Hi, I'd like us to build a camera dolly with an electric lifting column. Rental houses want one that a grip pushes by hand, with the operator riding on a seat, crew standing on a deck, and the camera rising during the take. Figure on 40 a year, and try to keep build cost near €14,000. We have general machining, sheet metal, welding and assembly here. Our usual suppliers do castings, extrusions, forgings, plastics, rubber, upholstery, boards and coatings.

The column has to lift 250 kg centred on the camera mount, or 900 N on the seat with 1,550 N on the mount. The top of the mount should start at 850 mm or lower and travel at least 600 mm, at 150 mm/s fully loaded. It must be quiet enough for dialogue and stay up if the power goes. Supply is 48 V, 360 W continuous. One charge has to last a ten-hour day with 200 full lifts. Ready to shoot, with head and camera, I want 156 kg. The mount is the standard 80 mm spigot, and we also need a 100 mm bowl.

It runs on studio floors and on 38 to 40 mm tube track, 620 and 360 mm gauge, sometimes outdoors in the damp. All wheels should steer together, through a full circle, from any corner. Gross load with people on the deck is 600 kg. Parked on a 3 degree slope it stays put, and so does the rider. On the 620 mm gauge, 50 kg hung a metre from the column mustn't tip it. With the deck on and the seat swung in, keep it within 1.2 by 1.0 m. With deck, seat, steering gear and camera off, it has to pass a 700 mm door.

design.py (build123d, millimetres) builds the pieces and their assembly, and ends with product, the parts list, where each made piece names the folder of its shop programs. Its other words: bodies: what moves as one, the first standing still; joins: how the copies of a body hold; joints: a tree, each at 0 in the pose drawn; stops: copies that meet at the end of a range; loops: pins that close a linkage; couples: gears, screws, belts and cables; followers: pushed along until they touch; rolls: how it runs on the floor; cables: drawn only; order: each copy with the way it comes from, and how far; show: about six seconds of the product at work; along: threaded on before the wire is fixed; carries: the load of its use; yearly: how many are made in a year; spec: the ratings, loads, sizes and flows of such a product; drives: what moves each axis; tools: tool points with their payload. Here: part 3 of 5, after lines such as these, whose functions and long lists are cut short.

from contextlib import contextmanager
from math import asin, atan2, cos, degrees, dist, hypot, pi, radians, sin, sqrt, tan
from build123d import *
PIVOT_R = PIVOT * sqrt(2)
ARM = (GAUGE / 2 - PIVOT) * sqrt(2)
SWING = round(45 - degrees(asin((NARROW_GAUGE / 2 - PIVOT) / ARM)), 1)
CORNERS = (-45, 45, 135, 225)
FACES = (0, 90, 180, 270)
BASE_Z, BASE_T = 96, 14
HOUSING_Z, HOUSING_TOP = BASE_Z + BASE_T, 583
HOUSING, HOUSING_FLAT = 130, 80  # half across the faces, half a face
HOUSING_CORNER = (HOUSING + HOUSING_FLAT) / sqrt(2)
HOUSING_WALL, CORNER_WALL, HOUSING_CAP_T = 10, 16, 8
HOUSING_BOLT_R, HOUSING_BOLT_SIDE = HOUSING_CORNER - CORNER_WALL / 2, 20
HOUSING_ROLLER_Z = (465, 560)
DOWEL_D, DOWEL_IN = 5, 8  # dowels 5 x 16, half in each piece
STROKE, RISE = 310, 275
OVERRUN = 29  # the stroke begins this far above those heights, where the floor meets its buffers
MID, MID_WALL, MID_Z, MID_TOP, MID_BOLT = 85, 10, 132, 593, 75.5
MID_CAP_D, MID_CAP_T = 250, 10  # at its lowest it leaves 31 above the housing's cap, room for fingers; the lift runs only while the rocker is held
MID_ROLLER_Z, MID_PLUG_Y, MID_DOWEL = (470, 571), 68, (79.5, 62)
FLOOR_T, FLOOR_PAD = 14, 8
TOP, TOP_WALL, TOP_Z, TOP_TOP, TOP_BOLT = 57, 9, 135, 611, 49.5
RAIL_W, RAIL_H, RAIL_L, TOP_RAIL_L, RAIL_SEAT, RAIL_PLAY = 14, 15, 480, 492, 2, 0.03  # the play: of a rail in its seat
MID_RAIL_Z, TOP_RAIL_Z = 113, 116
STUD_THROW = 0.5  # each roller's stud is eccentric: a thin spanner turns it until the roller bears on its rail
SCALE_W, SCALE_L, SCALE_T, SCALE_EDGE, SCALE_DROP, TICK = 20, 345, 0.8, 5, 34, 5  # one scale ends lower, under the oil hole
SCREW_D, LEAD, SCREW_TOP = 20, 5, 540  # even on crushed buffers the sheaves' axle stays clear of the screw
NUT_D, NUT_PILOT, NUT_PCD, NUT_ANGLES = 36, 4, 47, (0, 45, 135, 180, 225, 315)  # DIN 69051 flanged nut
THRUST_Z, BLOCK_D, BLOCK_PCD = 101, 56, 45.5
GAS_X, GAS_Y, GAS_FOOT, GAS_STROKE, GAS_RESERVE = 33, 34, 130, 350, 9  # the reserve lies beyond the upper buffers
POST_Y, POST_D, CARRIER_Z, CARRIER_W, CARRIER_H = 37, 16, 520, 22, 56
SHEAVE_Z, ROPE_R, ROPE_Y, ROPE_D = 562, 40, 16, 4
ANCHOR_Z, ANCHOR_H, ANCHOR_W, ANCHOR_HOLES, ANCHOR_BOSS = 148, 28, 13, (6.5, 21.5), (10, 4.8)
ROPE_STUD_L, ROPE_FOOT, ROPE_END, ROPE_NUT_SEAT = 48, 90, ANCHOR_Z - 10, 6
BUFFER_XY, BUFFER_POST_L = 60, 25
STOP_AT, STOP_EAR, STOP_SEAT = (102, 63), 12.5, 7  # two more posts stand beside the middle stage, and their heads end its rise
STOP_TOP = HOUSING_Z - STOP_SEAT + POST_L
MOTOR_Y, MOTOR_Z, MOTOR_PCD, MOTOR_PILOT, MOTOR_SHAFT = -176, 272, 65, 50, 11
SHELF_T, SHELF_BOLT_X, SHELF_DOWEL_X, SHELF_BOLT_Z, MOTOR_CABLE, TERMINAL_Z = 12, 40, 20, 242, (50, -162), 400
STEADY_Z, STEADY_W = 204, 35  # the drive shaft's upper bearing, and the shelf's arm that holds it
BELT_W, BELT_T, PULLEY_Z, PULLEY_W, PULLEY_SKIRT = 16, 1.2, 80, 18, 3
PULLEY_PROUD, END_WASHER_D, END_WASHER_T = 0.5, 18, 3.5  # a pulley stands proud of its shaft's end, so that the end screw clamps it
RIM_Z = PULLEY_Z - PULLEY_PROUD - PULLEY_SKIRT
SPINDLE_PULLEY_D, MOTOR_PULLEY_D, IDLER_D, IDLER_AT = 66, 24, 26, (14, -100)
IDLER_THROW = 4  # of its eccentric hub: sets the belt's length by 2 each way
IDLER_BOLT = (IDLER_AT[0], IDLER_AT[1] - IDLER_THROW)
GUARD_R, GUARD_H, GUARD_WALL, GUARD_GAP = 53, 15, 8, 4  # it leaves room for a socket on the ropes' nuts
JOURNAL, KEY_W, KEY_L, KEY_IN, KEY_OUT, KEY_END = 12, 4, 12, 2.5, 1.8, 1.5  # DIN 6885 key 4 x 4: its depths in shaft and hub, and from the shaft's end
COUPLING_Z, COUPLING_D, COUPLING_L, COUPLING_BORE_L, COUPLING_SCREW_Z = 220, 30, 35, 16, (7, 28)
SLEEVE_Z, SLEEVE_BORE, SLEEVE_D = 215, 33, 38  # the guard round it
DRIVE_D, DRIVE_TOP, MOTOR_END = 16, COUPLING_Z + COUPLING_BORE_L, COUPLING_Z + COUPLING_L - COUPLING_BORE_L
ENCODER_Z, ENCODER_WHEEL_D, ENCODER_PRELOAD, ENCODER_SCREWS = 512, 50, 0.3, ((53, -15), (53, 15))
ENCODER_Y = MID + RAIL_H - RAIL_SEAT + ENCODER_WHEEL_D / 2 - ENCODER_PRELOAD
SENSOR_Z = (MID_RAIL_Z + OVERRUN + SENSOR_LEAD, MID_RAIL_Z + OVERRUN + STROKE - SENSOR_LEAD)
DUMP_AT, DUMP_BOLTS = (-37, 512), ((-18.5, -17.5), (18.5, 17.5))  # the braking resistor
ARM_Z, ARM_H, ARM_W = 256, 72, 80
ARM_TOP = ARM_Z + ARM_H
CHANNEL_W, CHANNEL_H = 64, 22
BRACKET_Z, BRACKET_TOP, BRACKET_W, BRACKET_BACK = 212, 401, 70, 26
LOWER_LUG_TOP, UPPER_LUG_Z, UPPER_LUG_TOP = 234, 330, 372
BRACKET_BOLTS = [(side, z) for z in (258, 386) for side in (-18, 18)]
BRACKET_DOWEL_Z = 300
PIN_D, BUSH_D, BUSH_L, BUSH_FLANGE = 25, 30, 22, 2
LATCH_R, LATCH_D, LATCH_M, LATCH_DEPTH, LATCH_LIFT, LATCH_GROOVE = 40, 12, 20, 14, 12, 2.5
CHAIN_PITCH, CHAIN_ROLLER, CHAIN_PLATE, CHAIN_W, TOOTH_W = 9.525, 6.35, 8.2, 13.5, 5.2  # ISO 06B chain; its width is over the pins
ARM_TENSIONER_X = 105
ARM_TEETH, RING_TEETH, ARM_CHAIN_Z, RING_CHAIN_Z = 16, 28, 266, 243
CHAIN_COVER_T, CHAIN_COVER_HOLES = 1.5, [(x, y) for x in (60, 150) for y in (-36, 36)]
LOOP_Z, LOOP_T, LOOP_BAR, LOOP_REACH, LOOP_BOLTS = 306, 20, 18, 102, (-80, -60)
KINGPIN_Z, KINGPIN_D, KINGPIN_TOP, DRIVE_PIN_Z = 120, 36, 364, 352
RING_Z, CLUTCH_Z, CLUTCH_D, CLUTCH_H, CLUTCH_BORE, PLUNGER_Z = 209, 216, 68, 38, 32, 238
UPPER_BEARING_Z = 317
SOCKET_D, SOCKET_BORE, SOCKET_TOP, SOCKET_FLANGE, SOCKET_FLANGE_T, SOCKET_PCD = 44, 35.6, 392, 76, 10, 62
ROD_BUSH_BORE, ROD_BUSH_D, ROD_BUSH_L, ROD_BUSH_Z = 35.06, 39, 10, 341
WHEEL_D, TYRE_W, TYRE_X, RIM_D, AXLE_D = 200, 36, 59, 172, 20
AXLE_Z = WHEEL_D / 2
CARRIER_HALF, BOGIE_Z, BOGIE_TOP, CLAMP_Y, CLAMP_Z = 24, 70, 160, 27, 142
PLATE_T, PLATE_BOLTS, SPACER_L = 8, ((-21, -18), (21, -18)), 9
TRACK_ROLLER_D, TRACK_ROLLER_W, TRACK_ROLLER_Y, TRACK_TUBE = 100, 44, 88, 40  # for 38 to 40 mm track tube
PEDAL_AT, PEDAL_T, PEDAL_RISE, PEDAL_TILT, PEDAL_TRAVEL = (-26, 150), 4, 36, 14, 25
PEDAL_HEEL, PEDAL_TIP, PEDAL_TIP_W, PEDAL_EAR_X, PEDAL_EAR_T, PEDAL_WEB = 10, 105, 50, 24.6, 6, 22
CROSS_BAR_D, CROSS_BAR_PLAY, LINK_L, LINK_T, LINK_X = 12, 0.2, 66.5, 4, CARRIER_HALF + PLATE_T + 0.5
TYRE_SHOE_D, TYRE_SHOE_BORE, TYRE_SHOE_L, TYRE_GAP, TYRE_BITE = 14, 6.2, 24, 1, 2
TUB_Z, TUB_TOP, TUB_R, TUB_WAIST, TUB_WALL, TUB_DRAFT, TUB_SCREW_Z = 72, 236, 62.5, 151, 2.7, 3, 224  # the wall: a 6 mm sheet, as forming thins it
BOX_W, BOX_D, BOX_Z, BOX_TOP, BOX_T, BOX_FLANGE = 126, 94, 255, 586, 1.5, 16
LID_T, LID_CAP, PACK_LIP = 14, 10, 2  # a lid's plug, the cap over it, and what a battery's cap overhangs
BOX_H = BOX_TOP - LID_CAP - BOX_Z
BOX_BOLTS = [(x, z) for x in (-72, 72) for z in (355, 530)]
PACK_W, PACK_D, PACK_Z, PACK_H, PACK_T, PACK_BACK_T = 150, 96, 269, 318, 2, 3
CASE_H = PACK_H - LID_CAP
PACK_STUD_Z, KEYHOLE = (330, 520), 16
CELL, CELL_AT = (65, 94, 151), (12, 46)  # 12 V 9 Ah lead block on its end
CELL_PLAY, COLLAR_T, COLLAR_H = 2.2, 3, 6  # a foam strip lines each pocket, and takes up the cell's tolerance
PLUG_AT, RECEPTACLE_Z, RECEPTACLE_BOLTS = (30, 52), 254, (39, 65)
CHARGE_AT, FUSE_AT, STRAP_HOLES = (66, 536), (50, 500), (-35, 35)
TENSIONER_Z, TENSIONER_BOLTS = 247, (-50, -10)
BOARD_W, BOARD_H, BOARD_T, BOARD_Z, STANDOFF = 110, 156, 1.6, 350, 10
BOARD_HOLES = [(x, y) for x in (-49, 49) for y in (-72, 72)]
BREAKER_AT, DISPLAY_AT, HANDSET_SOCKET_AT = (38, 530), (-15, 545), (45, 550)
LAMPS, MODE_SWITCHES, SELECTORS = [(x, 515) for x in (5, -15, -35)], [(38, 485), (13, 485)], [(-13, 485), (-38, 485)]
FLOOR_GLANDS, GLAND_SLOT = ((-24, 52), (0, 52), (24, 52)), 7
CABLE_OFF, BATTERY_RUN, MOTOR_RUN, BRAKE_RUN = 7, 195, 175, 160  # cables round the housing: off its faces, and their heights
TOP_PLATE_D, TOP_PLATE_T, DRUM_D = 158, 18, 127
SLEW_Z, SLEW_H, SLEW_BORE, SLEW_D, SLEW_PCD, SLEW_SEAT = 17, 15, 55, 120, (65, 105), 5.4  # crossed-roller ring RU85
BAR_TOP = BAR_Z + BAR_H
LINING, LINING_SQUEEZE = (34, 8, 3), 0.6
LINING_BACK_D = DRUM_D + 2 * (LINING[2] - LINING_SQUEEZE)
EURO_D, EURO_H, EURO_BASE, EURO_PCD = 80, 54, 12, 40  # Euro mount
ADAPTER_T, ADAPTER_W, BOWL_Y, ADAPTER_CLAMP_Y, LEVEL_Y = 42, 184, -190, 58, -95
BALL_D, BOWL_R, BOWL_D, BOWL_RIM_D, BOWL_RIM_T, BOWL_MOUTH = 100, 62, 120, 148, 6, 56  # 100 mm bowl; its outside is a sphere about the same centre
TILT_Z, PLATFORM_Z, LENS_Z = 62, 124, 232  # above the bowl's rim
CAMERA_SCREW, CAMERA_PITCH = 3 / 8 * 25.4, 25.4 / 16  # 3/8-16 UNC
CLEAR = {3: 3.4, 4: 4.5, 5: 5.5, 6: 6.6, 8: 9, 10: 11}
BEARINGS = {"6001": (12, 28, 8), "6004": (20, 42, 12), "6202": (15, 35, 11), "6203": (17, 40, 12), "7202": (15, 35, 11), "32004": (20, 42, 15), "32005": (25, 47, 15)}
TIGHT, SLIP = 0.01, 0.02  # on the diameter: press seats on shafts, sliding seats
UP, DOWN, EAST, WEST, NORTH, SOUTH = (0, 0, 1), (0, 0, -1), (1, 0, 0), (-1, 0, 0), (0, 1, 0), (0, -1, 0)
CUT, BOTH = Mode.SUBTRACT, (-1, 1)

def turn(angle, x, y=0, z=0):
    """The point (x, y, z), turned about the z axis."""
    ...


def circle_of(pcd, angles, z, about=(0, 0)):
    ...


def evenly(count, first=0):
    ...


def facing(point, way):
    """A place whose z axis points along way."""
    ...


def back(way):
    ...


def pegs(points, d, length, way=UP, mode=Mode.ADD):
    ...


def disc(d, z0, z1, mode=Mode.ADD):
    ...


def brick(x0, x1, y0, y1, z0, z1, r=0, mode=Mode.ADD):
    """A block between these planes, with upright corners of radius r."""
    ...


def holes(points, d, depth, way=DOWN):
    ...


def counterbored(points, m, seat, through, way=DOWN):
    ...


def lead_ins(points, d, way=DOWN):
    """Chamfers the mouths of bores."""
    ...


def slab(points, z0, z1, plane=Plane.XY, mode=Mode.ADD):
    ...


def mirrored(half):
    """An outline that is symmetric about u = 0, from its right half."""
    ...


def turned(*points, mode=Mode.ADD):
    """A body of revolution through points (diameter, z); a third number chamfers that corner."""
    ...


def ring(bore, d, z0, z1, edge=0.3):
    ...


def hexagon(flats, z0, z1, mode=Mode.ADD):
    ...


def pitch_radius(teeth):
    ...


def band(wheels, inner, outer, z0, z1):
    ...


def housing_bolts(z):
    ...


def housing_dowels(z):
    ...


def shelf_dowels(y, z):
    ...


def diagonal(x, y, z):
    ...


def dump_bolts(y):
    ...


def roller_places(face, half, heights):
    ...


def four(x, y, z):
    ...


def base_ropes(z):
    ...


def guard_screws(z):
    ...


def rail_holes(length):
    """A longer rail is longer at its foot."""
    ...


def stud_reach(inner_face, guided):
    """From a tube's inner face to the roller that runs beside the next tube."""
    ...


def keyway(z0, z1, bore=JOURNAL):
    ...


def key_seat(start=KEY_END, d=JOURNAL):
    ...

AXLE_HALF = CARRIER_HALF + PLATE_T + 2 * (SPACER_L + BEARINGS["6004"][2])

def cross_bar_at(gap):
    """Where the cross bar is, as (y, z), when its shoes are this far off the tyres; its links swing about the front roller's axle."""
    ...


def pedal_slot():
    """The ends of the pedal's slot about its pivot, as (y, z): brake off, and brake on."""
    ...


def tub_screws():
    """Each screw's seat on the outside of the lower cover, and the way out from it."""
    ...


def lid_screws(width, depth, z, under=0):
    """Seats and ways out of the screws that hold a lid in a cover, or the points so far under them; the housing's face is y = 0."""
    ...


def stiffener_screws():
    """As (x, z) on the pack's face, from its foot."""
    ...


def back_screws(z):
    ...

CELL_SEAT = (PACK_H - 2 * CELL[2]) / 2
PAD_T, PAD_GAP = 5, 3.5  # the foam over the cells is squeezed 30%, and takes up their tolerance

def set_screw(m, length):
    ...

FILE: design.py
def make_buffer_ring():
    """Pushed on a stop post, under its head at z = 0."""
    with BuildPart() as part:
        ring(POST_D - 0.2, 2 * STOP_EAR, MID_Z + OVERRUN + STROKE - STOP_TOP, 0, 0.5)
    return part.part


def make_brake_lining():
    long, high, thick = LINING
    with BuildPart() as part:
        brick(0, DRUM_D, -long / 2, long / 2, -high / 2, high / 2)
        disc(LINING_BACK_D, -high, high, Mode.INTERSECT)
        disc(LINING_BACK_D - 2 * thick, -high, high, CUT)
    return part.part


# ---------------------------------------------------------------- bought units of the lift


def make_ball_screw():
    """Rolled 20 x 5, bought with its end machined; z = 0 is its foot."""
    nut_seat, seat = BASE_Z - 0.5 - PULLEY_Z, THRUST_Z - PULLEY_Z
    shoulder = seat + 2 * BEARINGS["7202"][2]
    with BuildPart() as part:
        turned((0, 0), (JOURNAL - SLIP, 0, 0.5), (JOURNAL - SLIP, nut_seat), (15, nut_seat), (15, shoulder), (SCREW_D, shoulder), (SCREW_D, SCREW_TOP - PULLEY_Z, 1), (0, SCREW_TOP - PULLEY_Z))
        key_seat()
        holes([(0, 0, 0)], 5, 13, UP)
    return part.part


def make_ball_nut():
    with BuildPart() as part:
        disc(58, 0, 10)
        brick(-30, 30, -22, 22, 0, 10, mode=Mode.INTERSECT)
        turned((0, -NUT_PILOT), (NUT_D - SLIP, -NUT_PILOT, 0.5), (NUT_D - SLIP, 51), (0, 51))
        disc(SCREW_D + 0.1, -NUT_PILOT, 51, CUT)
        holes(circle_of(NUT_PCD, NUT_ANGLES, 10), CLEAR[6], 10)
    return part.part


def make_gas_cylinder():
    length, room = CARRIER_Z - GAS_FOOT, 20 + GAS_STROKE + 10
    with BuildPart() as part:
        turned((10.1, 0), (22, 0, 1.5), (22, length, 1.5), (8, length), (8, length + 10), (0, length + 10), (0, room), (18.2, room), (18.2, 20), (10.1, 20))
    return part.part


def make_gas_rod():
    piston = GAS_FOOT + 20 + OVERRUN + STROKE + GAS_RESERVE - HOUSING_Z
    with BuildPart() as part:
        turned((0, -10), (8, -10), (8, 0), (10, 0), (10, piston), (18, piston), (18, piston + 10), (0, piston + 10))
        for side in BOTH:  # spanner flats
            brick(*sorted((side * 4, side * 6)), -6, 6, 3, 11, mode=CUT)
    return part.part


def make_rope_stud():
    """A key in its end keeps the rope from twisting while its nut is set."""
    with BuildPart() as part:
        turned((0, 0), (8, 0, 0.6), (8, 26), (7.6, 26), (7.6, ROPE_STUD_L, 1), (ROPE_D + 0.2, ROPE_STUD_L), (ROPE_D + 0.2, 30), (0, 30))
        hexagon(4, 0, 4, CUT)
    return part.part


def make_coupling():
    with BuildPart() as part:
        turned((0, 0), (COUPLING_D, 0, 0.5), (COUPLING_D, COUPLING_L, 0.5), (0, COUPLING_L))
        for bore, z0, z1 in ((JOURNAL, 0, COUPLING_BORE_L), (MOTOR_SHAFT, COUPLING_L - COUPLING_BORE_L - 0.5, COUPLING_L)):
            disc(bore, z0, z1, CUT)
            keyway(z0, z1, bore)
        holes([(0, 0, z) for z in COUPLING_SCREW_Z], 5, COUPLING_D / 2, SOUTH)
        lead_ins([(0, 0, 0)], JOURNAL, UP)
        lead_ins([(0, 0, COUPLING_L)], MOTOR_SHAFT)
    return part.part


MOTOR_L, MOTOR_BRAKE_L, TACHO_L = 190, 48, 42


def make_motor_stator():
    with BuildPart() as part:
        turned((15.1, -2.5), (MOTOR_PILOT - SLIP, -2.5, 0.5), (MOTOR_PILOT - SLIP, 0), (82, 0, 1), (82, MOTOR_L, 1), (15.1, MOTOR_L), (15.1, MOTOR_L - 20), (51, MOTOR_L - 20), (51, 20), (15.1, 20))
        holes(circle_of(MOTOR_PCD, evenly(4, 45), 0), 6, 14, UP)
        x, y, z = MOTOR_CABLE[0], MOTOR_CABLE[1] - MOTOR_Y, TERMINAL_Z - MOTOR_Z
        brick(x - 20, x + 8, y - 11, y + 11, z, z + 40, 3)  # terminal box
    return part.part


def make_motor_rotor():
    end, top = MOTOR_END - MOTOR_Z, MOTOR_L + MOTOR_BRAKE_L + 25
    with BuildPart() as part:
        turned((0, end), (MOTOR_SHAFT - 0.01, end, 0.5), (MOTOR_SHAFT - 0.01, -13), (15, -13), (15, 20.2), (50, 24), (50, 135), (30, 140), (30, MOTOR_L - 20.2), (15, MOTOR_L - 20.2), (15, top), (0, top))
        key_seat(end + KEY_END, MOTOR_SHAFT)
    return part.part


def make_motor_brake():
    with BuildPart() as part:
        ring(15.2, 76, 0, MOTOR_BRAKE_L, 1)
    return part.part


def make_tachometer():
    with BuildPart() as part:
        turned((15.2, 0), (58, 0), (58, TACHO_L, 3), (0, TACHO_L), (0, 27), (15.2, 27))
    return part.part


def make_belt():
    wheels = [(0, 0, SPINDLE_PULLEY_D / 2), (0, MOTOR_Y, MOTOR_PULLEY_D / 2), (*IDLER_AT, -IDLER_D / 2 - BELT_T)]
    with BuildPart() as part:
        band(wheels, 0, BELT_T, 0, BELT_W)
    return part.part


def make_belt_idler():
    """Tension roller on an eccentric hub."""
    top = BASE_Z - RIM_Z
    with BuildPart() as part:
        turned((0, 0), (IDLER_D, 0), (IDLER_D, PULLEY_W), (20, PULLEY_W), (20, top), (0, top))
        counterbored([(0, -IDLER_THROW, 0)], 6, top - 9, top, UP)
    return part.part


def make_encoder():
    """Body on its sprung arm; the origin is the middle of the wheel, whose axis is x."""
    wall = HOUSING - ENCODER_Y
    with BuildPart() as part:
        pegs([(7, 0, 0)], 30, 31, EAST)
        brick(30, 60, wall, wall + 4, -21, 21)
        holes([(7, 0, 0)], 6.05, 20, EAST)
        holes([(x, wall, z) for x, z in ENCODER_SCREWS], CLEAR[4], 4, NORTH)
    return part.part


def make_encoder_wheel():
    """Wider than the counterbores of the rail that it runs on."""
    with BuildPart() as part:
        turned((0, -6), (ENCODER_WHEEL_D, -6, 0.3), (ENCODER_WHEEL_D, 6, 0.3), (6, 6), (6, 26.9), (0, 26.9))
    return part.part


def make_limit_switch():
    """Inductive, M12 x 1; z = 0 is the housing's face."""
    with BuildPart() as part:
        disc(12, MID + RAIL_H - RAIL_SEAT + 2 - HOUSING, 14)
        hexagon(17, 0, 4)
    return part.part


# ---------------------------------------------------------------- bought electrics


def make_cell():
    with BuildPart() as part:
        brick(-CELL[1] / 2, CELL[1] / 2, -CELL[0] / 2, CELL[0] / 2, 0, CELL[2], 1.5)
        for y in (-22, 22):
            brick(-CELL[1] / 2 - 6, -CELL[1] / 2, y - 3, y + 3, 120, 130)
    return part.part


def make_braking_resistor():
    """In a ribbed case that stands on the housing's face z = 0, with y up."""
    with BuildPart() as part:
        brick(-23.5, 23.5, -32.5, 32.5, 0, 4)
        brick(-13.5, 13.5, -32.5, 32.5, 4, 24)
        for x in (-8, 0, 8):
            brick(x - 1.5, x + 1.5, -32.5, 32.5, 21, 24, mode=CUT)
        holes([(x, y, 0) for x, y in DUMP_BOLTS], CLEAR[4], 4, UP)
    return part.part


def make_cell_collar():
    long, wide = CELL[1] / 2 + CELL_PLAY, CELL[0] / 2 + CELL_PLAY
    with BuildPart() as part:
        brick(-long, long, -wide, wide, 0, COLLAR_H, 3.2)
        brick(COLLAR_T - long, long - COLLAR_T, COLLAR_T - wide, wide - COLLAR_T, 0, COLLAR_H, 0.5, CUT)
    return part.part


def make_cell_pad():
    with BuildPart() as part:
        brick(-45, 45, -30, 30, 0, PAD_T, 3)
    return part.part


def panel_part(m, depth, head, height, button=None):
    """A part with a threaded neck; z = 0 is the panel's face."""
    with BuildPart() as part:
        turned((0, -depth), (m, -depth), (m, 0), (head, 0), (head, height, 0.8), (0, height))
        if button:
            turned((0, height), (button[0], height), (button[0], height + button[1], 1), (0, height + button[1]))
    return part.part


def inset_part(w, h, depth, span, proud):
    """A part that is screwed behind a window; z = 0 is the panel's back."""
    with BuildPart() as part:
        brick(-span / 2 - 5, span / 2 + 5, -h / 2 - 1, h / 2 + 1, -depth, 0)
        slab([(0.5 - w / 2, 0), (w / 2 - 0.5, 0), *proud], 0.5 - h / 2, h / 2 - 0.5, Plane.XZ)
        holes([(side * span / 2, 0, 0) for side in BOTH], 3, 8)
    return part.part


def make_battery_plug():
    """z = 0 is the underside of the pack."""
    with BuildPart() as part:
        turned((0, -13), (13, -13, 1), (13, -3), (22, -3), (22, 0), (16, 0), (16, LID_T + 4), (0, LID_T + 4))
    return part.part


def make_receptacle():
    top = PACK_Z - 3 - RECEPTACLE_Z
    with BuildPart() as part:
        brick(0, PLUG_AT[0] + 14, RECEPTACLE_BOLTS[0] - 6, RECEPTACLE_BOLTS[1] + 6, -12, top, 2)
        holes([(*PLUG_AT, top)], 13.3, 11)
        counterbored([(PLUG_AT[0] + 14, y, 0) for y in RECEPTACLE_BOLTS], 5, PLUG_AT[0] + 4, PLUG_AT[0] + 14, WEST)
    return part.part


def make_strap():
    """Carrying strap that hangs down the pack's face; z = 0 lies on the face."""
    reach = STRAP_HOLES[1]
    with BuildPart() as part:
        slab(mirrored([(reach + 10, -110, 42), (reach + 10, 10, 5), (reach - 10, 10, 5), (reach - 10, -90, 22)]), 0, 2.5)
        holes([(x, 0, 0) for x in STRAP_HOLES], CLEAR[5], 2.5, UP)
    return part.part


# ---------------------------------------------------------------- fluid head and camera: the bought payload; z = 0 is the bowl's rim


def make_head_base():
    with BuildPart() as part:
        Sphere(BALL_D / 2 - 0.02)
        disc(BALL_D, 0, BALL_D, CUT)
        disc(BALL_D, -BALL_D, -40, CUT)
        turned((0, -105), (10, -105), (10, 0), (BALL_D - 1, 0), (BALL_D - 1, 5, 1), (40, 5), (40, 20), (0, 20))
    return part.part


def make_tie_down():
    """Its cup has the radius of the bowl's outside."""
    with BuildPart() as part:
        turned((10, -42), (100, -42), (99, -47), (64, -60), (58, -68), (36, -72), (17, -72), (17, -120), (56, -122, 1), (56, -131, 2), (0, -131), (0, -110), (10, -110))
        Sphere(BOWL_R, mode=CUT)
    return part.part


def make_head_body():
    with BuildPart() as part:
        pegs([(-37, 0, TILT_Z)], 88, 74, EAST)
        fillet(part.edges().filter_by(GeomType.CIRCLE), 7)
        turned((0, 5.1), (96, 5.1), (94, 18), (72, 29), (0, 29))
        for side in BOTH:  # flats that the cradle's cheeks swing past
            brick(*sorted((side * 37, side * 50)), -50, 50, 20, 30, mode=CUT)
        pegs([(-46, 0, TILT_Z)], 24, 92, EAST)
        pegs([(30, 0, 13)], 13, 36, EAST)  # pan lock
        brick(58, 66, 0, 30, 8.5, 17.5, 3)
        disc(40.1, 0, 20.1, CUT)
    return part.part


def make_head_cradle():
    with BuildPart() as part:
        for side in BOTH:
            cheek = [(-36, TILT_Z - 32, 30), (36, TILT_Z - 32, 30), (38, TILT_Z + 24), (68, TILT_Z + 36, 8), (68, PLATFORM_Z - 4), (-46, PLATFORM_Z - 4), (-46, PLATFORM_Z - 18), (-36, TILT_Z + 24)]
            slab(cheek, *sorted((side * 37.1, side * 53)), Plane.YZ)
        brick(-53, 53, -46, 68, PLATFORM_Z - 15, PLATFORM_Z, 4)
        pegs([(-63, 66, TILT_Z + 30)], 34, 25, EAST)  # rosettes for the pan bars
        pegs([(38, 66, TILT_Z + 30)], 34, 25, EAST)
        pegs([(-65, 66, TILT_Z + 30)], 20, 130, EAST)
        for side in BOTH:
            holes([(side * 65, 66, TILT_Z + 30)], 8, 10, (-side, 0, 0))
        pegs([(53, 0, TILT_Z + 27)], 22, 12, EAST)  # tilt lock
        slab([(-6, TILT_Z + 20, 4), (28, TILT_Z + 22, 4), (28, TILT_Z + 38, 4), (-6, TILT_Z + 34, 4)], 62, 69, Plane.YZ)
        pegs([(53, 33, PLATFORM_Z - 11)], 10, 10, EAST)  # plate's release
        pegs([(-66, -32, PLATFORM_Z - 12)], 20, 13, EAST)  # plate's lock
        pegs([(-61, 0, TILT_Z)], 62, 8, EAST)  # drag dial
        holes([(-46.1, 0, TILT_Z)], 24.1, 92.2, EAST)
        disc(CAMERA_SCREW, PLATFORM_Z, PLATFORM_Z + 9)
    return part.part

def make_camera_plate():
    """Base plate with two 15 mm rods and the matte box's clamp."""
    rods = PLATFORM_Z + 21
    with BuildPart() as part:
        brick(-30, 30, -60, 50, PLATFORM_Z, rods - 8, 4)
        brick(-46, 46, -62, 60, rods - 10, LENS_Z - 66, 6)
        pegs([(side * 30, -190, rods) for side in BOTH], 15, 310, NORTH)
        brick(-42, 42, -192, -176, rods - 9, rods + 15, 3)
        brick(-7, 7, -200, -186, rods - 24, LENS_Z - 58, 2)
        brick(-3, 3, -200, -186, rods - 20, rods - 1, mode=CUT)  # slot that sets the matte box's height
        pegs([(side * 30, 96, rods) for side in BOTH], 19, 8, NORTH)
        disc(CAMERA_SCREW, PLATFORM_Z, PLATFORM_Z + 12, CUT)
    return part.part


def make_rod_knob():
    with BuildPart() as part:
        turned((0, 0), (8, 0), (8, 4), (14, 4, 1), (14, 16, 2), (0, 16))
    return part.part


def make_camera():
    with BuildPart() as part:
        slab(mirrored([(78, LENS_Z - 58, 14), (78, LENS_Z + 56, 14)]), -42, 52, Plane.XZ)
        pegs([(0, -52, LENS_Z)], 86, 16, SOUTH)
        holes([(0, -68, LENS_Z)], 54, 10, NORTH)
        brick(-72, 72, 42, 95, LENS_Z - 48, LENS_Z + 52, 8)
        brick(-50, 50, 70, 95, LENS_Z + 52, LENS_Z + 80, 4)
        holes([(x, 70, LENS_Z + z) for x in range(-42, 43, 12) for z in (62, 72)], 6, 8, NORTH)
        holes([(78, -16, LENS_Z + z) for z in range(-40, 45, 12)], 5, 4, WEST)  # sockets
        slab(mirrored([(74, LENS_Z - 46, 6), (74, LENS_Z + 94, 6)]), -122, -95, Plane.XZ)  # battery plate
    return part.part


def make_camera_cage():
    with BuildPart() as part:
        for y0, y1 in ((-56, -22), (18, 26)):
            slab(mirrored([(86, LENS_Z - 66, 22), (86, LENS_Z + 64, 22)]), -y1, -y0, Plane.XZ)
        slab(mirrored([(78, LENS_Z - 58, 14), (78, LENS_Z + 56, 14)]), -30, 60, Plane.XZ, CUT)
        brick(-36, 36, -56, 26, LENS_Z + 56, LENS_Z + 66)
        holes([(-90, y, LENS_Z + z) for y in (-46, -32) for z in range(-36, 37, 12)], 6, 180, EAST)
    return part.part


def make_camera_handle():
    with BuildPart() as part:
        brick(-40, 40, -62, -8, LENS_Z + 66, LENS_Z + 84, 4)
        brick(-10, 10, -58, -18, LENS_Z + 84, LENS_Z + 97, 4)
        brick(-6, 6, -55, -39, LENS_Z + 84, LENS_Z + 130, 3)
        pegs([(0, -58, LENS_Z + 135)], 23, 132, turn(90, 1, 0, -0.1))
        pegs([(x, -61, LENS_Z + 135 + z) for x in (-5, 5) for z in (-5, 5)], 6, 6, NORTH)  # screw heads
        pegs([(0, -61, LENS_Z + 90)], 7, 4, NORTH)
        holes([(-15, y, LENS_Z + 135 - (y + 58) / 10) for y in range(-26, 62, 14)], 6, 30, EAST)
    return part.part


def make_lens():
    """Along z from its mount."""
    with BuildPart() as part:
        turned((0, -10), (54, -10), (54, 0), (70, 0), (70, 14), (80, 14, 1), (80, 48, 1), (76, 48), (76, 56), (84, 56, 1), (84, 110, 1), (68, 110), (52, 102), (0, 106))
    return part.part


def make_matte_box():
    """Along z from its back, with y up."""
    with BuildPart() as part:
        for grow, z0, mode in ((0, 0, Mode.ADD), (-4, 8, CUT)):
            with BuildSketch(Plane.XY.offset(z0)):
                RectangleRounded(104 + 2 * grow, 98 + 2 * grow, 14)
            with BuildSketch(Plane.XY.offset(50)):
                RectangleRounded(138 + 2 * grow, 108 + 2 * grow, 6)
            loft(mode=mode)
        disc(116, 0, 8)
        disc(84, 0, 9, CUT)
        brick(-7, 7, -58, -48, 8, 30)
        for side in BOTH:
            for y in (-28, 28):
                brick(*sorted((side * 65, side * 73)), y - 7, y + 7, 36, 50)
            brick(side * 40 - 7, side * 40 + 7, 51, 68, 38, 50)
    return part.part


def make_flag():
    with BuildPart() as part:
        slab(mirrored([(80, 0, 3), (114, 102, 16)]), 0, 2)
    return part.part


def make_drag_plunger():
    return set_screw(8, 10)


def make_tee_nut():
    """z = 0 is the board's upper face."""
    with BuildPart() as part:
        turned((6, -9), (7.5, -9), (7.5, 0), (19, 0), (19, 1.2), (6, 1.2))
    return part.part


def make_grommet():
    with BuildPart() as part:
        turned((15, -1.5, 0.5), (22, -1.5, 0.5), (22, 0), (20, 0), (20, 3), (22, 3), (22, 4.5, 0.5), (15, 4.5, 0.5))
    return part.part


def make_cable_clip():
    """It sticks to the face x = 0; the cable runs along y."""
    with BuildPart() as part:
        brick(0, 2, -10, 10, -7, 7)
        brick(2, CABLE_OFF + 4.5, -3, 3, -4.5, 4.5)
        holes([(CABLE_OFF, -3, 0)], 6.2, 6, NORTH)
    return part.part


def make_slewing_ring(side):
    """RU85: tapped holes in the inner ring, counterbored ones in the outer."""
    bolts = circle_of(SLEW_PCD[side], evenly(8, 22.5), SLEW_H)
    with BuildPart() as part:
        ring(*((SLEW_BORE, 87 - SLIP), (87, SLEW_D))[side], 0, SLEW_H)
        if side:
            counterbored(bolts, 5, SLEW_SEAT, SLEW_H)
        else:
            holes(bolts, 5, SLEW_H)
    return part.part


# ---------------------------------------------------------------- where each copy goes, and in which order

PLACES, BODIES, JOINS, ORDER, JOINTS, COUPLES, STOPS, LOOPS, FOLLOWERS = {}, {"frame": []}, [], [], [], [], [], [], []
now = {"at": Location(), "body": "frame", "steps": ORDER}


@contextmanager
def within(at=Location(), body=None):
    """What follows is placed relative to at, and belongs to this body."""
    before = dict(now)
    now.update(at=now["at"] * at, body=body or now["body"])
    yield
    now.update(at=before["at"], body=before["body"])


def spot(*point):
    return [round(v, 3) for v in (now["at"] * Pos(*point)).position]


def aim(way):
    return [round(v, 5) for v in (now["at"] * Pos(way)).position - now["at"].position]


def step(names, way=UP, travel=80, path=None, **more):
    how = {"path": [aim(move) for move in path]} if path else {"from": aim(way), "travel": travel}
    now["steps"].append({"put": names, **(more or how)})


@contextmanager
def aside(name, way=UP, travel=80, path=None):
    """What follows is built aside, and then goes in as one."""
    outer, inner = now["steps"], []
    now["steps"] = inner
    yield
    now["steps"] = outer
    outer.append({"group": name, "steps": inner})
    step(["@" + name], way, travel, path)


def place(piece, at=Location(), body=None):
    PLACES.setdefault(piece, []).append(now["at"] * at)
    name = f"{piece}-{len(PLACES[piece])}"
    BODIES.setdefault(body or now["body"], []).append(name)
    return name


def put(piece, at=Location(), way=UP, travel=80, path=None, body=None, **joins):
    name = place(piece, at, body)
    step([name], way, travel, path)
    JOINS.extend([name, other, how] for how, other in joins.items())
    return name


def screws(piece, points, way=UP, travel=60):
    names = [place(piece, facing(p, way)) for p in points]
    step(names, way, travel)
    return names


def bearing(code, at, way, inner, outer, travel=80):
    """Both rings, each pressed on or into its copy, as (body, copy or None)."""
    rings = [place(f"Bearing {code} {side}", at, body) for side, (body, _) in (("inner", inner), ("outer", outer))]
    step(rings, way, travel)
    JOINS.extend([name, seat, "press"] for name, (_, seat) in zip(rings, (inner, outer)) if seat)
    return rings


def joint(name, kind, on, at=(0, 0, 0), axis=UP, **more):
    """The body that it moves has the joint's name."""
    JOINTS.append({"name": name, "type": kind, "on": on, "moves": name, "at": spot(*at), "axis": aim(axis), **more})


def panel_fit(piece, nut_piece, point, way, sheet):
    name = put(piece, facing(point, way), way)
    put(nut_piece, facing(Vector(point) - Vector(way) * sheet, back(way)), back(way), 35)
    return name


def dowels(points, way, seat):
    """A dowel and a diamond pin, whose lands lie across the line between them; each is pressed half into the seat, and stands out along way."""
    first, second = (Vector(point) - Vector(way) * DOWEL_IN for point in points)
    put("Dowel 5x16", facing(first, way), way, 20, press=seat)
    put("Diamond pin", Plane(second, x_dir=second - first, z_dir=way).location, way, 20, press=seat)


def fit_key(shaft, z, d=JOURNAL):
    put("Key", Pos(d / 2 - KEY_IN, 0, z + KEY_L / 2) * Rot(0, 90, 0), EAST, 20, press=shaft)


def fit_rails(piece, length, half, z):
    for a in FACES:
        with within(Rot(0, 0, a) * Pos(0, half - RAIL_SEAT, z)):
            put(piece, way=NORTH)
            screws("Cap screw M5x16", [(0, RAIL_H - 6, h) for h in rail_holes(length)], NORTH)


def fit_rollers(stud, half, wall, guided, heights):
    """The studs' throw stands upright, but for the angle that brings each roller onto its rail."""
    lean = degrees(asin(RAIL_PLAY / 2 / STUD_THROW))
    for a in FACES:
        for point, side in zip(roller_places(a, half - wall, heights), BOTH * len(heights)):
            at = Plane(point, x_dir=UP, z_dir=turn(a, -1)).location * Rot(0, 0, side * lean) * Pos(-STUD_THROW, 0, 0)
            with within(at), aside(f"roller {len(PLACES.get('Guide roller', [])) + 1}", UP, 25):
                put("Guide roller", Pos(0, 0, stud_reach(half - wall, guided)), press=put(stud))
        screws("Countersunk screw M8x20", roller_places(a, half, heights), turn(a, 1))


MIDDLE, UPPER = Pos(0, 0, RISE), Pos(0, 0, 2 * RISE)
LOWEST, HIGHEST = OVERRUN - RISE, OVERRUN + STROKE - RISE


def fit_lift_core():
    pad, half = MID_Z + FLOOR_PAD, BEARINGS["6202"][2] / 2
    step([place("Ball screw", Pos(0, 0, PULLEY_Z), "spindle"), place("Ball nut", MIDDLE * Pos(0, 0, pad), "lift")])
    with within(MIDDLE, "lift"):
        floor = put("Middle floor", Pos(0, 0, MID_Z - FLOOR_T), DOWN, 400)
        screws("Cap screw M6x20", circle_of(NUT_PCD, NUT_ANGLES, pad + 10))
        dowels(diagonal(*MID_DOWEL, MID_Z), UP, floor)
    block = put("Bearing block", Pos(0, 0, HOUSING_Z), DOWN)
    bearing("7202", Pos(0, 0, THRUST_Z + 11), DOWN, ("spindle", None), ("frame", block))
    bearing("7202", Pos(0, 0, THRUST_Z), DOWN, ("spindle", None), ("frame", None))
    put("Spindle locknut", facing((0, 0, THRUST_Z), DOWN), DOWN, body="spindle")
    base = put("Base plate", Pos(0, 0, BASE_Z), DOWN)
    screws("Countersunk screw M5x25", circle_of(BLOCK_PCD, evenly(4), BASE_Z), DOWN)
    dowels(housing_dowels(HOUSING_Z), UP, base)
    screws("Buffer post", four(BUFFER_XY, BUFFER_XY, HOUSING_Z))
    screws("Buffer", four(BUFFER_XY, BUFFER_XY, HOUSING_Z + BUFFER_POST_L))
    screws("Rope stud", base_ropes(ROPE_FOOT))
    screws("Locking nut M8", base_ropes(BASE_Z + ROPE_NUT_SEAT), DOWN)  # they set and match the ropes from below
    with within(MIDDLE, "lift"):
        with aside("tower", UP, 800):
            axle = put("Sheave axle", facing((0, 0, SHEAVE_Z), NORTH))
            for k, a in enumerate((0, 180), 1):
                with within(Rot(0, 0, a)):
                    with aside(f"sheave {k}", NORTH):
                        sheave = put("Rope sheave", facing((0, ROPE_Y, SHEAVE_Z), NORTH), body=f"sheave {k}")
                        bearing("6202", facing((0, ROPE_Y - half, SHEAVE_Z), NORTH), SOUTH, ("lift", axle), (f"sheave {k}", sheave))
                    joint(f"sheave {k}", "hinge", "lift", (0, ROPE_Y, SHEAVE_Z), NORTH)
                    put("Sheave spacer", facing((0, ROPE_Y + half, SHEAVE_Z), NORTH), NORTH)
                    put("Sheave carrier", Pos(0, GAS_Y, CARRIER_Z), NORTH)
                    screws("Set screw M5x8", [(0, GAS_Y, SHEAVE_Z + 7.49 + 8)])
                    put("Post stud", Pos(0, POST_Y, CARRIER_Z + 12.5), DOWN)
                    put("Tower post", Pos(0, POST_Y, pad), DOWN)
                    for x in (-GAS_X, GAS_X):
                        step([place("Gas spring", Pos(x, GAS_Y, GAS_FOOT)), place("Gas spring rod", Pos(x, GAS_Y, HOUSING_Z - RISE), "frame")], DOWN)
        for side in BOTH:
            put("Cap screw M6x25", facing((0, side * POST_Y, MID_Z - FLOOR_T + 7), DOWN), path=[(0, 0, -40), (0, side * 200, 0)])
    for point in diagonal(*STOP_AT, 0):
        with within(Pos(point)):
            post = put("Tower post", Pos(0, 0, HOUSING_Z - STOP_SEAT), UP, 400)
            screws("Cap screw M6x16", [(0, 0, BASE_Z)], DOWN)
            put("Buffer ring", Pos(0, 0, STOP_TOP), press=post)
            put("Axle cap", Pos(0, 0, STOP_TOP))
            screws("Countersunk screw M8x20", [(0, 0, STOP_TOP + 6)])


def fit_column():
    with within(UPPER, "top"):
        with aside("top stage", UP, 600):
            tube = put("Top tube", Pos(0, 0, TOP_Z))
            fit_rails("Long guide rail", TOP_RAIL_L, TOP, TOP_RAIL_Z)
            for piece, a in (("Yellow scale", 0), ("Black scale", 90)):
                put(piece, Rot(0, 0, a) * Pos(TOP - SCALE_EDGE - SCALE_W / 2, -TOP, TOP_TOP - 2 - SCALE_L) * Rot(90, 0, 0), turn(a, 0, -1), glue=tube)
        for a in (0, 180):
            with within(Rot(0, 0, a) * Pos(ROPE_R, ROPE_Y, ANCHOR_Z)):
                with aside(f"rope end {a}", path=[(-5, 0, 0), (0, 0, -100), (120, 0, 0)]):
                    put("Rope anchor")
                    put("Rope stud", Pos(0, 0, ROPE_END - ANCHOR_Z))
                    put("Nut M8", facing((0, 0, 0), DOWN), DOWN)
                screws("Countersunk screw M6x12", [(TOP - ROPE_R, 0, z) for z in ANCHOR_HOLES], EAST)
    with within(MIDDLE, "lift"):
        with aside("middle stage", UP, 900):
            tube = put("Middle tube", Pos(0, 0, MID_Z))
            fit_rollers("Short roller stud", MID, MID_WALL, TOP, MID_ROLLER_Z)
            fit_rails("Guide rail", RAIL_L, MID, MID_RAIL_Z)
            for piece, a, drop in (("Blue scale", 0, 2), ("Black scale", 90, SCALE_DROP)):
                put(piece, Rot(0, 0, a) * Pos(MID - SCALE_EDGE - SCALE_W / 2, -MID, MID_TOP - drop - SCALE_L) * Rot(90, 0, 0), turn(a, 0, -1), glue=tube)
            screws("Countersunk screw M8x12", [(MID, MID_PLUG_Y, MID_ROLLER_Z[1])], EAST)
        screws("Cap screw M8x20", four(MID_BOLT, MID_BOLT, MID_Z - FLOOR_T + 8.5), DOWN)
    with aside("housing", UP, 1200):
        put("Housing", Pos(0, 0, HOUSING_Z))
        fit_rollers("Long roller stud", HOUSING, HOUSING_WALL, MID, HOUSING_ROLLER_Z)
    screws("Cap screw M8x20", housing_bolts(BASE_Z + 5), DOWN)
    put("Housing cap", Pos(0, 0, HOUSING_TOP), UP, 700)
    screws("Countersunk screw M6x20", circle_of(2 * HOUSING_BOLT_R, CORNERS, HOUSING_TOP + HOUSING_CAP_T))
    with within(MIDDLE, "lift"):
        put("Middle cap", Pos(0, 0, MID_TOP), UP, 400)
        screws("Countersunk screw M6x20", four(MID_BOLT, MID_BOLT, MID_TOP + MID_CAP_T))


def fit_pulley(piece, shaft, y, body):
    with within(Pos(0, y, PULLEY_Z), body):
        fit_key(shaft, KEY_END)
        pulley = put(piece, Pos(0, 0, -PULLEY_PROUD), DOWN)
        screws("End washer", [(0, 0, -PULLEY_PROUD)], DOWN)
        screws("Countersunk screw M5x16", [(0, 0, -PULLEY_PROUD - END_WASHER_T)], DOWN)
    return pulley


def fit_drive():
    dowels(shelf_dowels(-HOUSING, SHELF_BOLT_Z), SOUTH, "Housing-1")
    put("Motor shelf", Pos(0, MOTOR_Y, MOTOR_Z), SOUTH)
    screws("Cap screw M8x20", [(side * SHELF_BOLT_X, -HOUSING - SHELF_T, SHELF_BOLT_Z) for side in BOTH], SOUTH)
    with within(Pos(0, MOTOR_Y, 0), "motor"):
        bearing("6001", Pos(0, 0, HOUSING_Z - BEARINGS["6001"][2]), UP, ("motor", "Drive shaft-1"), ("frame", "Base plate-1"), 40)
        shaft = put("Drive shaft", Pos(0, 0, PULLEY_Z), UP, 200)
        bearing("6001", Pos(0, 0, STEADY_Z), UP, ("motor", shaft), ("frame", None))
        fit_key(shaft, DRIVE_TOP - KEY_END - KEY_L)
        put("Coupling", Pos(0, 0, COUPLING_Z))
        put("Coupling guard", Pos(0, 0, SLEEVE_Z), body="frame", press="Motor shelf-1")
        with aside("motor", UP, 60):
            step([place("Motor stator", Pos(0, 0, MOTOR_Z), "frame"), place("Motor rotor", Pos(0, 0, MOTOR_Z)),
                  place("Motor brake", Pos(0, 0, MOTOR_Z + MOTOR_L), "frame"), place("Tachometer", Pos(0, 0, MOTOR_Z + MOTOR_L + MOTOR_BRAKE_L), "frame")])
            fit_key("Motor rotor-1", MOTOR_END + KEY_END, MOTOR_SHAFT)
        screws("Set screw M5x8", [(0, -8 - d / 2, COUPLING_Z + z) for d, z in zip((JOURNAL - SLIP, MOTOR_SHAFT - 0.01), COUPLING_SCREW_Z)], SOUTH)
        put("Pulley spacer", Pos(0, 0, BASE_Z + 4), DOWN)
    screws("Cap screw M6x25", circle_of(MOTOR_PCD, evenly(4, 45), MOTOR_Z - SHELF_T, (0, MOTOR_Y)), DOWN)
    small, large = fit_pulley("Motor pulley", shaft, MOTOR_Y, "motor"), fit_pulley("Spindle pulley", "Ball screw-1", 0, "spindle")
    step([place("Belt", Pos(0, 0, RIM_Z + (PULLEY_W - BELT_W) / 2))], in_place="wound")
    put("Belt idler", Pos(*IDLER_AT, RIM_Z), DOWN)
    screws("Cap screw M6x20", [(*IDLER_BOLT, BASE_Z - 9)], DOWN)
    put("Belt guard", Pos(0, 0, BASE_Z - GUARD_H), DOWN)
    screws("Cap screw M4x20", guard_screws(BASE_Z - GUARD_H), DOWN)
    with within(Pos(0, ENCODER_Y, ENCODER_Z)):
        step([place("Encoder"), place("Encoder wheel", facing((0, 0, 0), EAST), "encoder")], NORTH)
        joint("encoder", "hinge", "frame", axis=EAST)
    screws("Cap screw M4x12", [(x, HOUSING + 4, ENCODER_Z + z) for x, z in ENCODER_SCREWS], NORTH)
    screws("Limit switch", [(0, HOUSING, z) for z in SENSOR_Z], NORTH)
    put("Braking resistor", Plane((DUMP_AT[0], HOUSING, DUMP_AT[1]), x_dir=WEST, z_dir=NORTH).location, NORTH)
    screws("Cap screw M4x12", dump_bolts(HOUSING + 4), NORTH)
    joint("lift", "slide", "frame", (0, 0, MID_TOP), range=[LOWEST, HIGHEST])
    joint("top", "slide", "lift", (0, 0, TOP_TOP + RISE), range=[LOWEST, HIGHEST])
    joint("spindle", "hinge", "frame", (0, 0, THRUST_Z))
    joint("motor", "hinge", "frame", (0, MOTOR_Y, MOTOR_Z))
    STOPS.extend([{"joint": "lift", "at": LOWEST, "between": ["Middle floor-1", "Buffer-1"]}, {"joint": "lift", "at": HIGHEST, "between": ["Middle floor-1", "Buffer ring-1"]}])
    COUPLES.extend([
        {"follows": "top", "drive": "lift", "ratio": 1, "cable": True},
        {"follows": "spindle", "drive": "lift", "ratio": -360 / LEAD, "between": ["Ball screw-1", "Ball nut-1"], "unit": True},
        {"follows": "motor", "drive": "spindle", "between": [small, large], "belt": "Belt-1"},
        {"follows": "encoder", "drive": "lift", "between": ["Encoder wheel-1", "Guide rail-1"], "friction": True},
    ])


WHEELS = []


def fit_wheel_brake(k):
    steer, lever, shoes = f"steer {k}", f"pedal {k}", f"shoes {k}"
    bar, axle, (off, on) = Vector(0, *tuple(cross_bar_at(TYRE_GAP))[:2]), Vector(0, -TRACK_ROLLER_Y, AXLE_Z), pedal_slot()
    with within(Pos(0, *PEDAL_AT) * Rot(-PEDAL_TILT, 0, 0)):
        washer, _ = [put("Wave washer M6", facing(Vector(way) * CARRIER_HALF, way), way) for way in (EAST, WEST)]
        pedal, slot = put("Brake pedal", body=lever), aim(Vector(0, *tuple(on - off)[:2]).normalized())
        ear = PEDAL_EAR_X + PEDAL_EAR_T
        screws("Cap screw M6x70", [(ear, 0, 0)], EAST, 90)
        screws("Locking nut M6", [(-ear, 0, 0)], WEST)  # draws the ears onto the washers, whose drag keeps the lifted pedal up
        joint(lever, "hinge", steer, axis=EAST, range=[0, PEDAL_TRAVEL], holds_by=[washer, pedal])
    with within(body=shoes):
        cross_bar = put("Cross bar", facing(bar, EAST), EAST)
        for way in (Vector(EAST), Vector(WEST)):
            put("Brake link", Plane(axle + way * LINK_X, x_dir=bar - axle, z_dir=way).location, way)
            put("Tyre shoe", facing(bar + way * (LINK_X + LINK_T), way), way)
            screws("Cap screw M6x40", [bar + way * (LINK_X + LINK_T + TYRE_SHOE_L)], way)
    joint(shoes, "hinge", steer, axle, EAST)
    LOOPS.append({"between": [lever, shoes], "at": spot(*bar), "axis": aim(EAST), "type": "slot", "along": slot})
    STOPS.extend({"joint": lever, "at": at, "between": [pedal, cross_bar]} for at in (0, PEDAL_TRAVEL))


def fit_wheel_set(k):
    """Carrier, track rollers, pedal and floor wheels, about the kingpin; the pedal lies toward -y."""
    steer = f"steer {k}"
    carrier = put("Wheel carrier", Pos(0, 0, AXLE_Z))
    put("Wheel axle", facing((0, 0, AXLE_Z), EAST), EAST, 170)

    def side_plate(a):
        with within(Rot(0, 0, a)):
            put("Side plate", Plane.YZ.offset(CARRIER_HALF).location * Pos(0, AXLE_Z), EAST)
            screws("Countersunk screw M6x20", [(CARRIER_HALF + PLATE_T, y, AXLE_Z + z) for y, z in PLATE_BOLTS], EAST)

    side_plate(0)
    for side, y in zip("ab", (-TRACK_ROLLER_Y, TRACK_ROLLER_Y)):
        body = f"track roller {k}{side}"
        with within(facing((0, y, AXLE_Z), EAST)), aside(body, DOWN):
            roller, axle = put("Track roller", body=body), put("Roller axle")
            for way in (UP, DOWN):
                bearing("6001", facing(Vector(way) * (TRACK_ROLLER_W / 2 - 8), way), way, (steer, axle), (body, roller))
            joint(body, "hinge", steer)
    side_plate(180)
    fit_wheel_brake(k)
    screws("Cap screw M8x35", [(CARRIER_HALF - 9, CLAMP_Y, CLAMP_Z)], EAST)  # its key passes through a hole of the wheel hub
    JOINS.append([carrier, f"Kingpin-{k}", "clamp"])
    for side, a in zip("ab", (0, 180)):
        body, width = f"wheel {k}{side}", BEARINGS["6004"][2]
        with within(Rot(0, 0, a) * facing((0, 0, AXLE_Z), EAST)):
            first = CARRIER_HALF + PLATE_T + SPACER_L
            put("Axle spacer", Pos(0, 0, first - SPACER_L))
            with aside(body):
                hub = put("Wheel hub", Pos(0, 0, TYRE_X), body=body)
                tyre = put("Tyre", Pos(0, 0, TYRE_X), body=body, overmould=hub)
                bearing("6004", Pos(0, 0, first), DOWN, (steer, None), (body, hub))
                put("Axle spacer", Pos(0, 0, first + width))
                bearing("6004", Pos(0, 0, AXLE_HALF - width), UP, (steer, None), (body, hub))
            put("Axle cap", Pos(0, 0, AXLE_HALF))
            screws("Countersunk screw M8x20", [(0, 0, AXLE_HALF + 6)])
            joint(body, "hinge", steer, (0, 0, TYRE_X))
            WHEELS.append([body, tyre])


def fit_kingpin():
    """The lower bearing's cone is pressed on at the bench, with the kingpin's foot on the anvil."""
    pin = put("Kingpin", Pos(0, 0, KINGPIN_Z))
    put("Clutch ring", Pos(0, 0, RING_Z), UP, 180)
    put("Clutch hub", Pos(0, 0, CLUTCH_Z), UP, 180)
    put("Bearing 32005 inner", Pos(0, 0, ARM_Z + CHANNEL_H), UP, 120, press=pin)


def fit_corner(k, corner, heading):
    arm, steer, sprocket, latch = f"arm {k}", f"steer {k}", f"sprocket {k}", f"latch {k}"
    wall = HOUSING_CORNER - PIVOT_R
    with within(Rot(0, 0, corner) * Pos(PIVOT_R, 0, 0)):
        joint(arm, "hinge", "frame", (0, 0, ARM_TOP), range=[-SWING, SWING], after={latch: LATCH_LIFT}, holds_by=[f"Latch pin-{k}", f"Wheel arm-{k}"])
        joint(sprocket, "hinge", "frame", (0, 0, RING_CHAIN_Z))
        joint(steer, "hinge", arm, (ARM, 0, ARM_Z))
        put("Bracket dowel", facing((wall - 12, 0, BRACKET_DOWEL_Z), EAST), EAST, press="Housing-1")
        bracket = put("Pivot bracket", Pos(0, 0, BRACKET_Z), EAST)
        screws("Cap screw M10x30", [(wall + BRACKET_BACK - 11, y, z) for y, z in BRACKET_BOLTS], EAST, 120)
        with within(body=arm), aside(arm, EAST, 150):
            link = put("Wheel arm", Pos(0, 0, ARM_Z))
            put("Bush", facing((0, 0, ARM_TOP + BUSH_FLANGE), DOWN), press=link)
            put("Bush", Pos(0, 0, ARM_Z + CHANNEL_H - BUSH_FLANGE), DOWN, press=link)
            with within(body=sprocket), aside(sprocket, DOWN):
                put("Bush", Pos(0, 0, LOWER_LUG_TOP), DOWN, press=put("Double sprocket", Pos(0, 0, LOWER_LUG_TOP + BUSH_FLANGE) * Rot(0, 0, -corner)))
            with within(Pos(ARM, 0, 0)):
                put("Bearing 32005 outer", Pos(0, 0, ARM_Z + CHANNEL_H), DOWN, press=link)  # a tapered bearing comes apart: its cup goes in alone
                bearing("32004", Pos(0, 0, UPPER_BEARING_Z), UP, (steer, None), (arm, link))
                with within(Rot(0, 0, heading - corner), steer):
                    with aside(f"kingpin {k}", DOWN, 150):
                        fit_kingpin()
                    put("Kingpin locknut", Pos(0, 0, UPPER_BEARING_Z + BEARINGS["32004"][2]))
                    put("Drive pin", facing((-16, 0, DRIVE_PIN_Z), EAST), EAST, press=f"Kingpin-{k}")
                with aside(f"socket {k}"):
                    socket = put("Steering socket", Pos(0, 0, ARM_TOP))
                    put("Rod bush", Pos(0, 0, ROD_BUSH_Z), DOWN, press=socket)
                    bush = put("Rod bush", Pos(0, 0, SOCKET_TOP - ROD_BUSH_L), press=socket)
                screws("Countersunk screw M5x20", circle_of(SOCKET_PCD, evenly(4, 45), ARM_TOP + SOCKET_FLANGE_T))
                if corner != ROD_CORNER:
                    put("Socket cap", Pos(0, 0, SOCKET_TOP), rests=bush)
                put("Carrying loop", Pos(0, 0, LOOP_Z) * Rot(0 if corner in (-45, 135) else 180, 0, 0), EAST, 180)
                for side in BOTH:
                    screws("Cap screw M6x25", [(x, side * (ARM_W / 2 + 0.05 + LOOP_BAR - 6.5), LOOP_Z) for x in LOOP_BOLTS], (0, side, 0))
            strand = pitch_radius(ARM_TEETH) + CHAIN_PLATE / 2
            put("Arm tensioner", Plane((ARM_TENSIONER_X, -strand, ARM_CHAIN_Z), x_dir=EAST, z_dir=SOUTH).location, path=[(0, 30, 0), (0, 0, -60)])
            screws("Thin nut M8", [(ARM_TENSIONER_X, -ARM_W / 2, ARM_CHAIN_Z)], SOUTH)
            chain = place("Arm chain", Pos(0, 0, ARM_CHAIN_Z))
            step([chain], in_place="wound")
            put("Chain cover", Pos(0, 0, ARM_Z - CHAIN_COVER_T), DOWN, 150)
            screws("Button screw M4x8", [(x, y, ARM_Z - CHAIN_COVER_T) for x, y in CHAIN_COVER_HOLES], DOWN, 150)
            with within(Pos(ARM, 0, 0) * Rot(0, 0, heading - corner), steer):
                at = facing((0, -CLUTCH_D / 2, PLUNGER_Z), SOUTH)
                step([place("Clutch plunger", at), place("Clutch pin", at)], SOUTH)
                with aside(f"wheel set {k}", DOWN, 150):
                    fit_wheel_set(k)
        put("Pivot pin", Pos(0, 0, UPPER_LUG_TOP), UP, 200)
        put("Axle cap", facing((0, 0, BRACKET_Z), DOWN), DOWN)
        screws("Countersunk screw M8x20", [(0, 0, BRACKET_Z - 6)], DOWN)
        at = Pos(-LATCH_R, 0, UPPER_LUG_TOP)
        step([place("Latch plunger", at), place("Latch pin", at, latch)])
        joint(latch, "slide", "frame", (-LATCH_R, 0, UPPER_LUG_TOP), range=[0, LATCH_LIFT])
    STOPS.extend({"joint": arm, "at": side * SWING, "between": [link, f"Latch pin-{k}"]} for side in BOTH)
    return chain


ROD_CORNER = 135


def fit_steering():
    chains = [fit_corner(k, corner, 180 if corner == 45 else 0) for k, corner in enumerate(CORNERS, 1)]
    step([place("Central chain", Pos(0, 0, RING_CHAIN_Z))], in_place="wound")
    put("Chain tensioner", Pos(HOUSING, 0, TENSIONER_Z), UP, 400)
    screws("Cap screw M6x16", [(HOUSING + 8, y, TENSIONER_Z) for y in TENSIONER_BOLTS], EAST, 20)
    lead = CORNERS.index(ROD_CORNER) + 1
    for k, chain in enumerate(chains, 1):
        if k == lead:
            COUPLES.insert(0, {"follows": f"sprocket {k}", "drive": f"steer {k}", "between": [f"Double sprocket-{k}", f"Clutch hub-{k}"], "belt": chain})
        else:
            COUPLES.append({"follows": f"sprocket {k}", "drive": f"sprocket {lead}", "between": [f"Double sprocket-{k}", f"Double sprocket-{lead}"], "belt": "Central chain-1"})
            COUPLES.append({"follows": f"steer {k}", "drive": f"sprocket {k}", "between": [f"Clutch hub-{k}", f"Double sprocket-{k}"], "belt": chain})


def screw_lid(width, depth, z):
    for out in (NORTH, EAST, WEST):
        screws("Button screw M4x8", [seat for seat, toward in lid_screws(width, depth, z + LID_T / 2) if toward == out], out)


def fit_lid(piece, width, depth, z, way):
    lid = put(piece, Pos(0, 0, z), way)
    screw_lid(width, depth, z)
    return lid

def fit_boxes():
    with within(Rot(0, 0, 180) * Pos(0, HOUSING, 0)):
        with aside("motor cover", NORTH, 120):
            put("Motor cover", Pos(0, 0, BOX_Z))
            fit_lid("Box lid", BOX_W, BOX_D, BOX_Z + BOX_H - LID_T, UP)
        screws("Button screw M5x12", [(x, BOX_T, z) for x, z in BOX_BOLTS], NORTH)
    with within(Pos(0, HOUSING, 0)):
        posts = [(-x, 0, BOARD_Z + y) for x, y in BOARD_HOLES]
        screws("Board standoff", posts, NORTH)
        put("Drive board", Pos(0, STANDOFF, BOARD_Z) * Rot(0, 0, 180) * Rot(90, 0, 0), NORTH)
        screws("Button screw M4x8", [(x, STANDOFF + BOARD_T, z) for x, _, z in posts], NORTH)
        with aside("electronics cover", NORTH, 120):
            put("Electronics cover", Pos(0, 0, BOX_Z))
            for piece, nut_piece, spots in (("Lamp", "Panel nut M8", LAMPS), ("Mode switch", "Panel nut M12", MODE_SWITCHES), ("Selector", "Panel nut M10", SELECTORS)):
                for x, z in spots:
                    panel_fit(piece, nut_piece, (x, BOX_D, z), NORTH, BOX_T)
            for piece, (x, z), along, span in (("Main switch", BREAKER_AT, UP, 44), ("Voltage display", DISPLAY_AT, EAST, 64)):
                put(piece, Plane((x, BOX_D - BOX_T, z), x_dir=along, z_dir=NORTH).location, SOUTH, 120)
                screws("Button screw M3x8", [Vector(x, BOX_D, z) + Vector(along) * side * span / 2 for side in BOTH], NORTH)
            panel_fit("Handset socket", "Panel nut M12", (-BOX_W / 2, *HANDSET_SOCKET_AT), WEST, BOX_T)
            fit_lid("Box floor", BOX_W, BOX_D, BOX_Z, DOWN)
        screws("Button screw M5x12", [(x, BOX_T, z) for x, z in BOX_BOLTS], NORTH)
        for x, y in FLOOR_GLANDS:
            put("Grommet", Pos(x, y, BOX_Z + LID_T - 3), DOWN, 40, snap="Box floor-1")
        fit_lid("Box lid", BOX_W, BOX_D, BOX_Z + BOX_H - LID_T, UP)  # the cover's own three plugs go in through its open top
    for k, a in enumerate((0, 180), 1):
        with within(Rot(0, 0, a) * Pos(HOUSING, 0, 0)):
            studs = screws("Battery stud", [(0, 0, z) for z in PACK_STUD_Z], EAST)
            put("Receptacle", Pos(0, 0, RECEPTACLE_Z), path=[(0, 0, 25), (100, 0, 0)])
            screws("Cap screw M5x20", [(10, y, RECEPTACLE_Z) for y in RECEPTACLE_BOLTS], EAST)
            with within(Rot(0, 0, -90)), aside(f"battery {k}", path=[(0, 0, KEYHOLE), (0, 8, 0), (0, 0, 110), (0, 120, 0)]):
                put("Battery case", Pos(0, 0, PACK_Z))
                put("Battery stiffener", Plane((0, PACK_D - PACK_T, PACK_Z), x_dir=EAST, z_dir=SOUTH).location, SOUTH, 120)
                screws("Button screw M4x8", [(x, PACK_D, PACK_Z + z) for x, z in stiffener_screws()], NORTH)
                panel_fit("Charging socket", "Panel nut M16", (-PACK_W / 2, *CHARGE_AT), WEST, PACK_T)
                panel_fit("Fuse holder", "Panel nut M12", (-PACK_W / 2, *FUSE_AT), WEST, PACK_T)
                with within(Plane((0, PACK_D, PACK_Z + PACK_H - 30), x_dir=WEST, z_dir=NORTH).location):
                    put("Carrying strap")
                    screws("Button screw M5x12", [(x, 0, 2.5) for x in STRAP_HOLES])
                    screws("Nut M5", [(x, 0, -PACK_T) for x in STRAP_HOLES], DOWN, 20)
                floor, top = fit_lid("Battery floor", PACK_W, PACK_D, PACK_Z, DOWN), PACK_Z + CASE_H - LID_T
                put("Battery plug", Pos(-PLUG_AT[1], PLUG_AT[0], PACK_Z), DOWN)
                put("Cell collar", Pos(*CELL_AT, PACK_Z + CELL_SEAT), UP, 330, glue=floor)
                for level in (0, 1):
                    put("Cell", Pos(*CELL_AT, PACK_Z + CELL_SEAT + level * CELL[2]), UP, 330)
                with aside(f"battery lid {k}"):
                    lid = put("Battery lid", Pos(0, 0, top))
                    put("Cell pad", Pos(*CELL_AT, PACK_Z + PACK_H - CELL_SEAT + PAD_GAP - PAD_T), DOWN, glue=lid)
                    put("Cell collar", Pos(*CELL_AT, top), DOWN, glue=lid)
                screw_lid(PACK_W, PACK_D, top)
                put("Battery back", Pos(0, 0, PACK_Z), SOUTH, rests=studs[1])
                screws("Countersunk screw M3x8", back_screws(PACK_Z + LID_T / 2) + back_screws(PACK_Z + CASE_H - LID_T / 2), SOUTH)
    for a, z in ((0, MOTOR_RUN), (0, BRAKE_RUN), (180, BATTERY_RUN)):
        for y in (-50, 20):
            put("Cable clip", Rot(0, 0, a) * Pos(HOUSING, y, z), turn(a, 1), 20, glue="Housing-1")
    for seat, way in tub_screws():
        put("Cover stay", facing(seat - way * (TUB_WALL + STAY_L + 0.2), way), way, 30)
    put("Lower cover", Pos(0, 0, TUB_TOP), DOWN, 300)
    for seat, way in tub_screws():
        screws("Button screw M5x12", [seat], way, 20)


STAY_L = 25
TURNSTILE = UPPER * Pos(0, 0, TOP_TOP)
BOWL_AT = TURNSTILE * Pos(0, BOWL_Y, BAR_TOP + EURO_BASE + ADAPTER_T + BOWL_RIM_T)
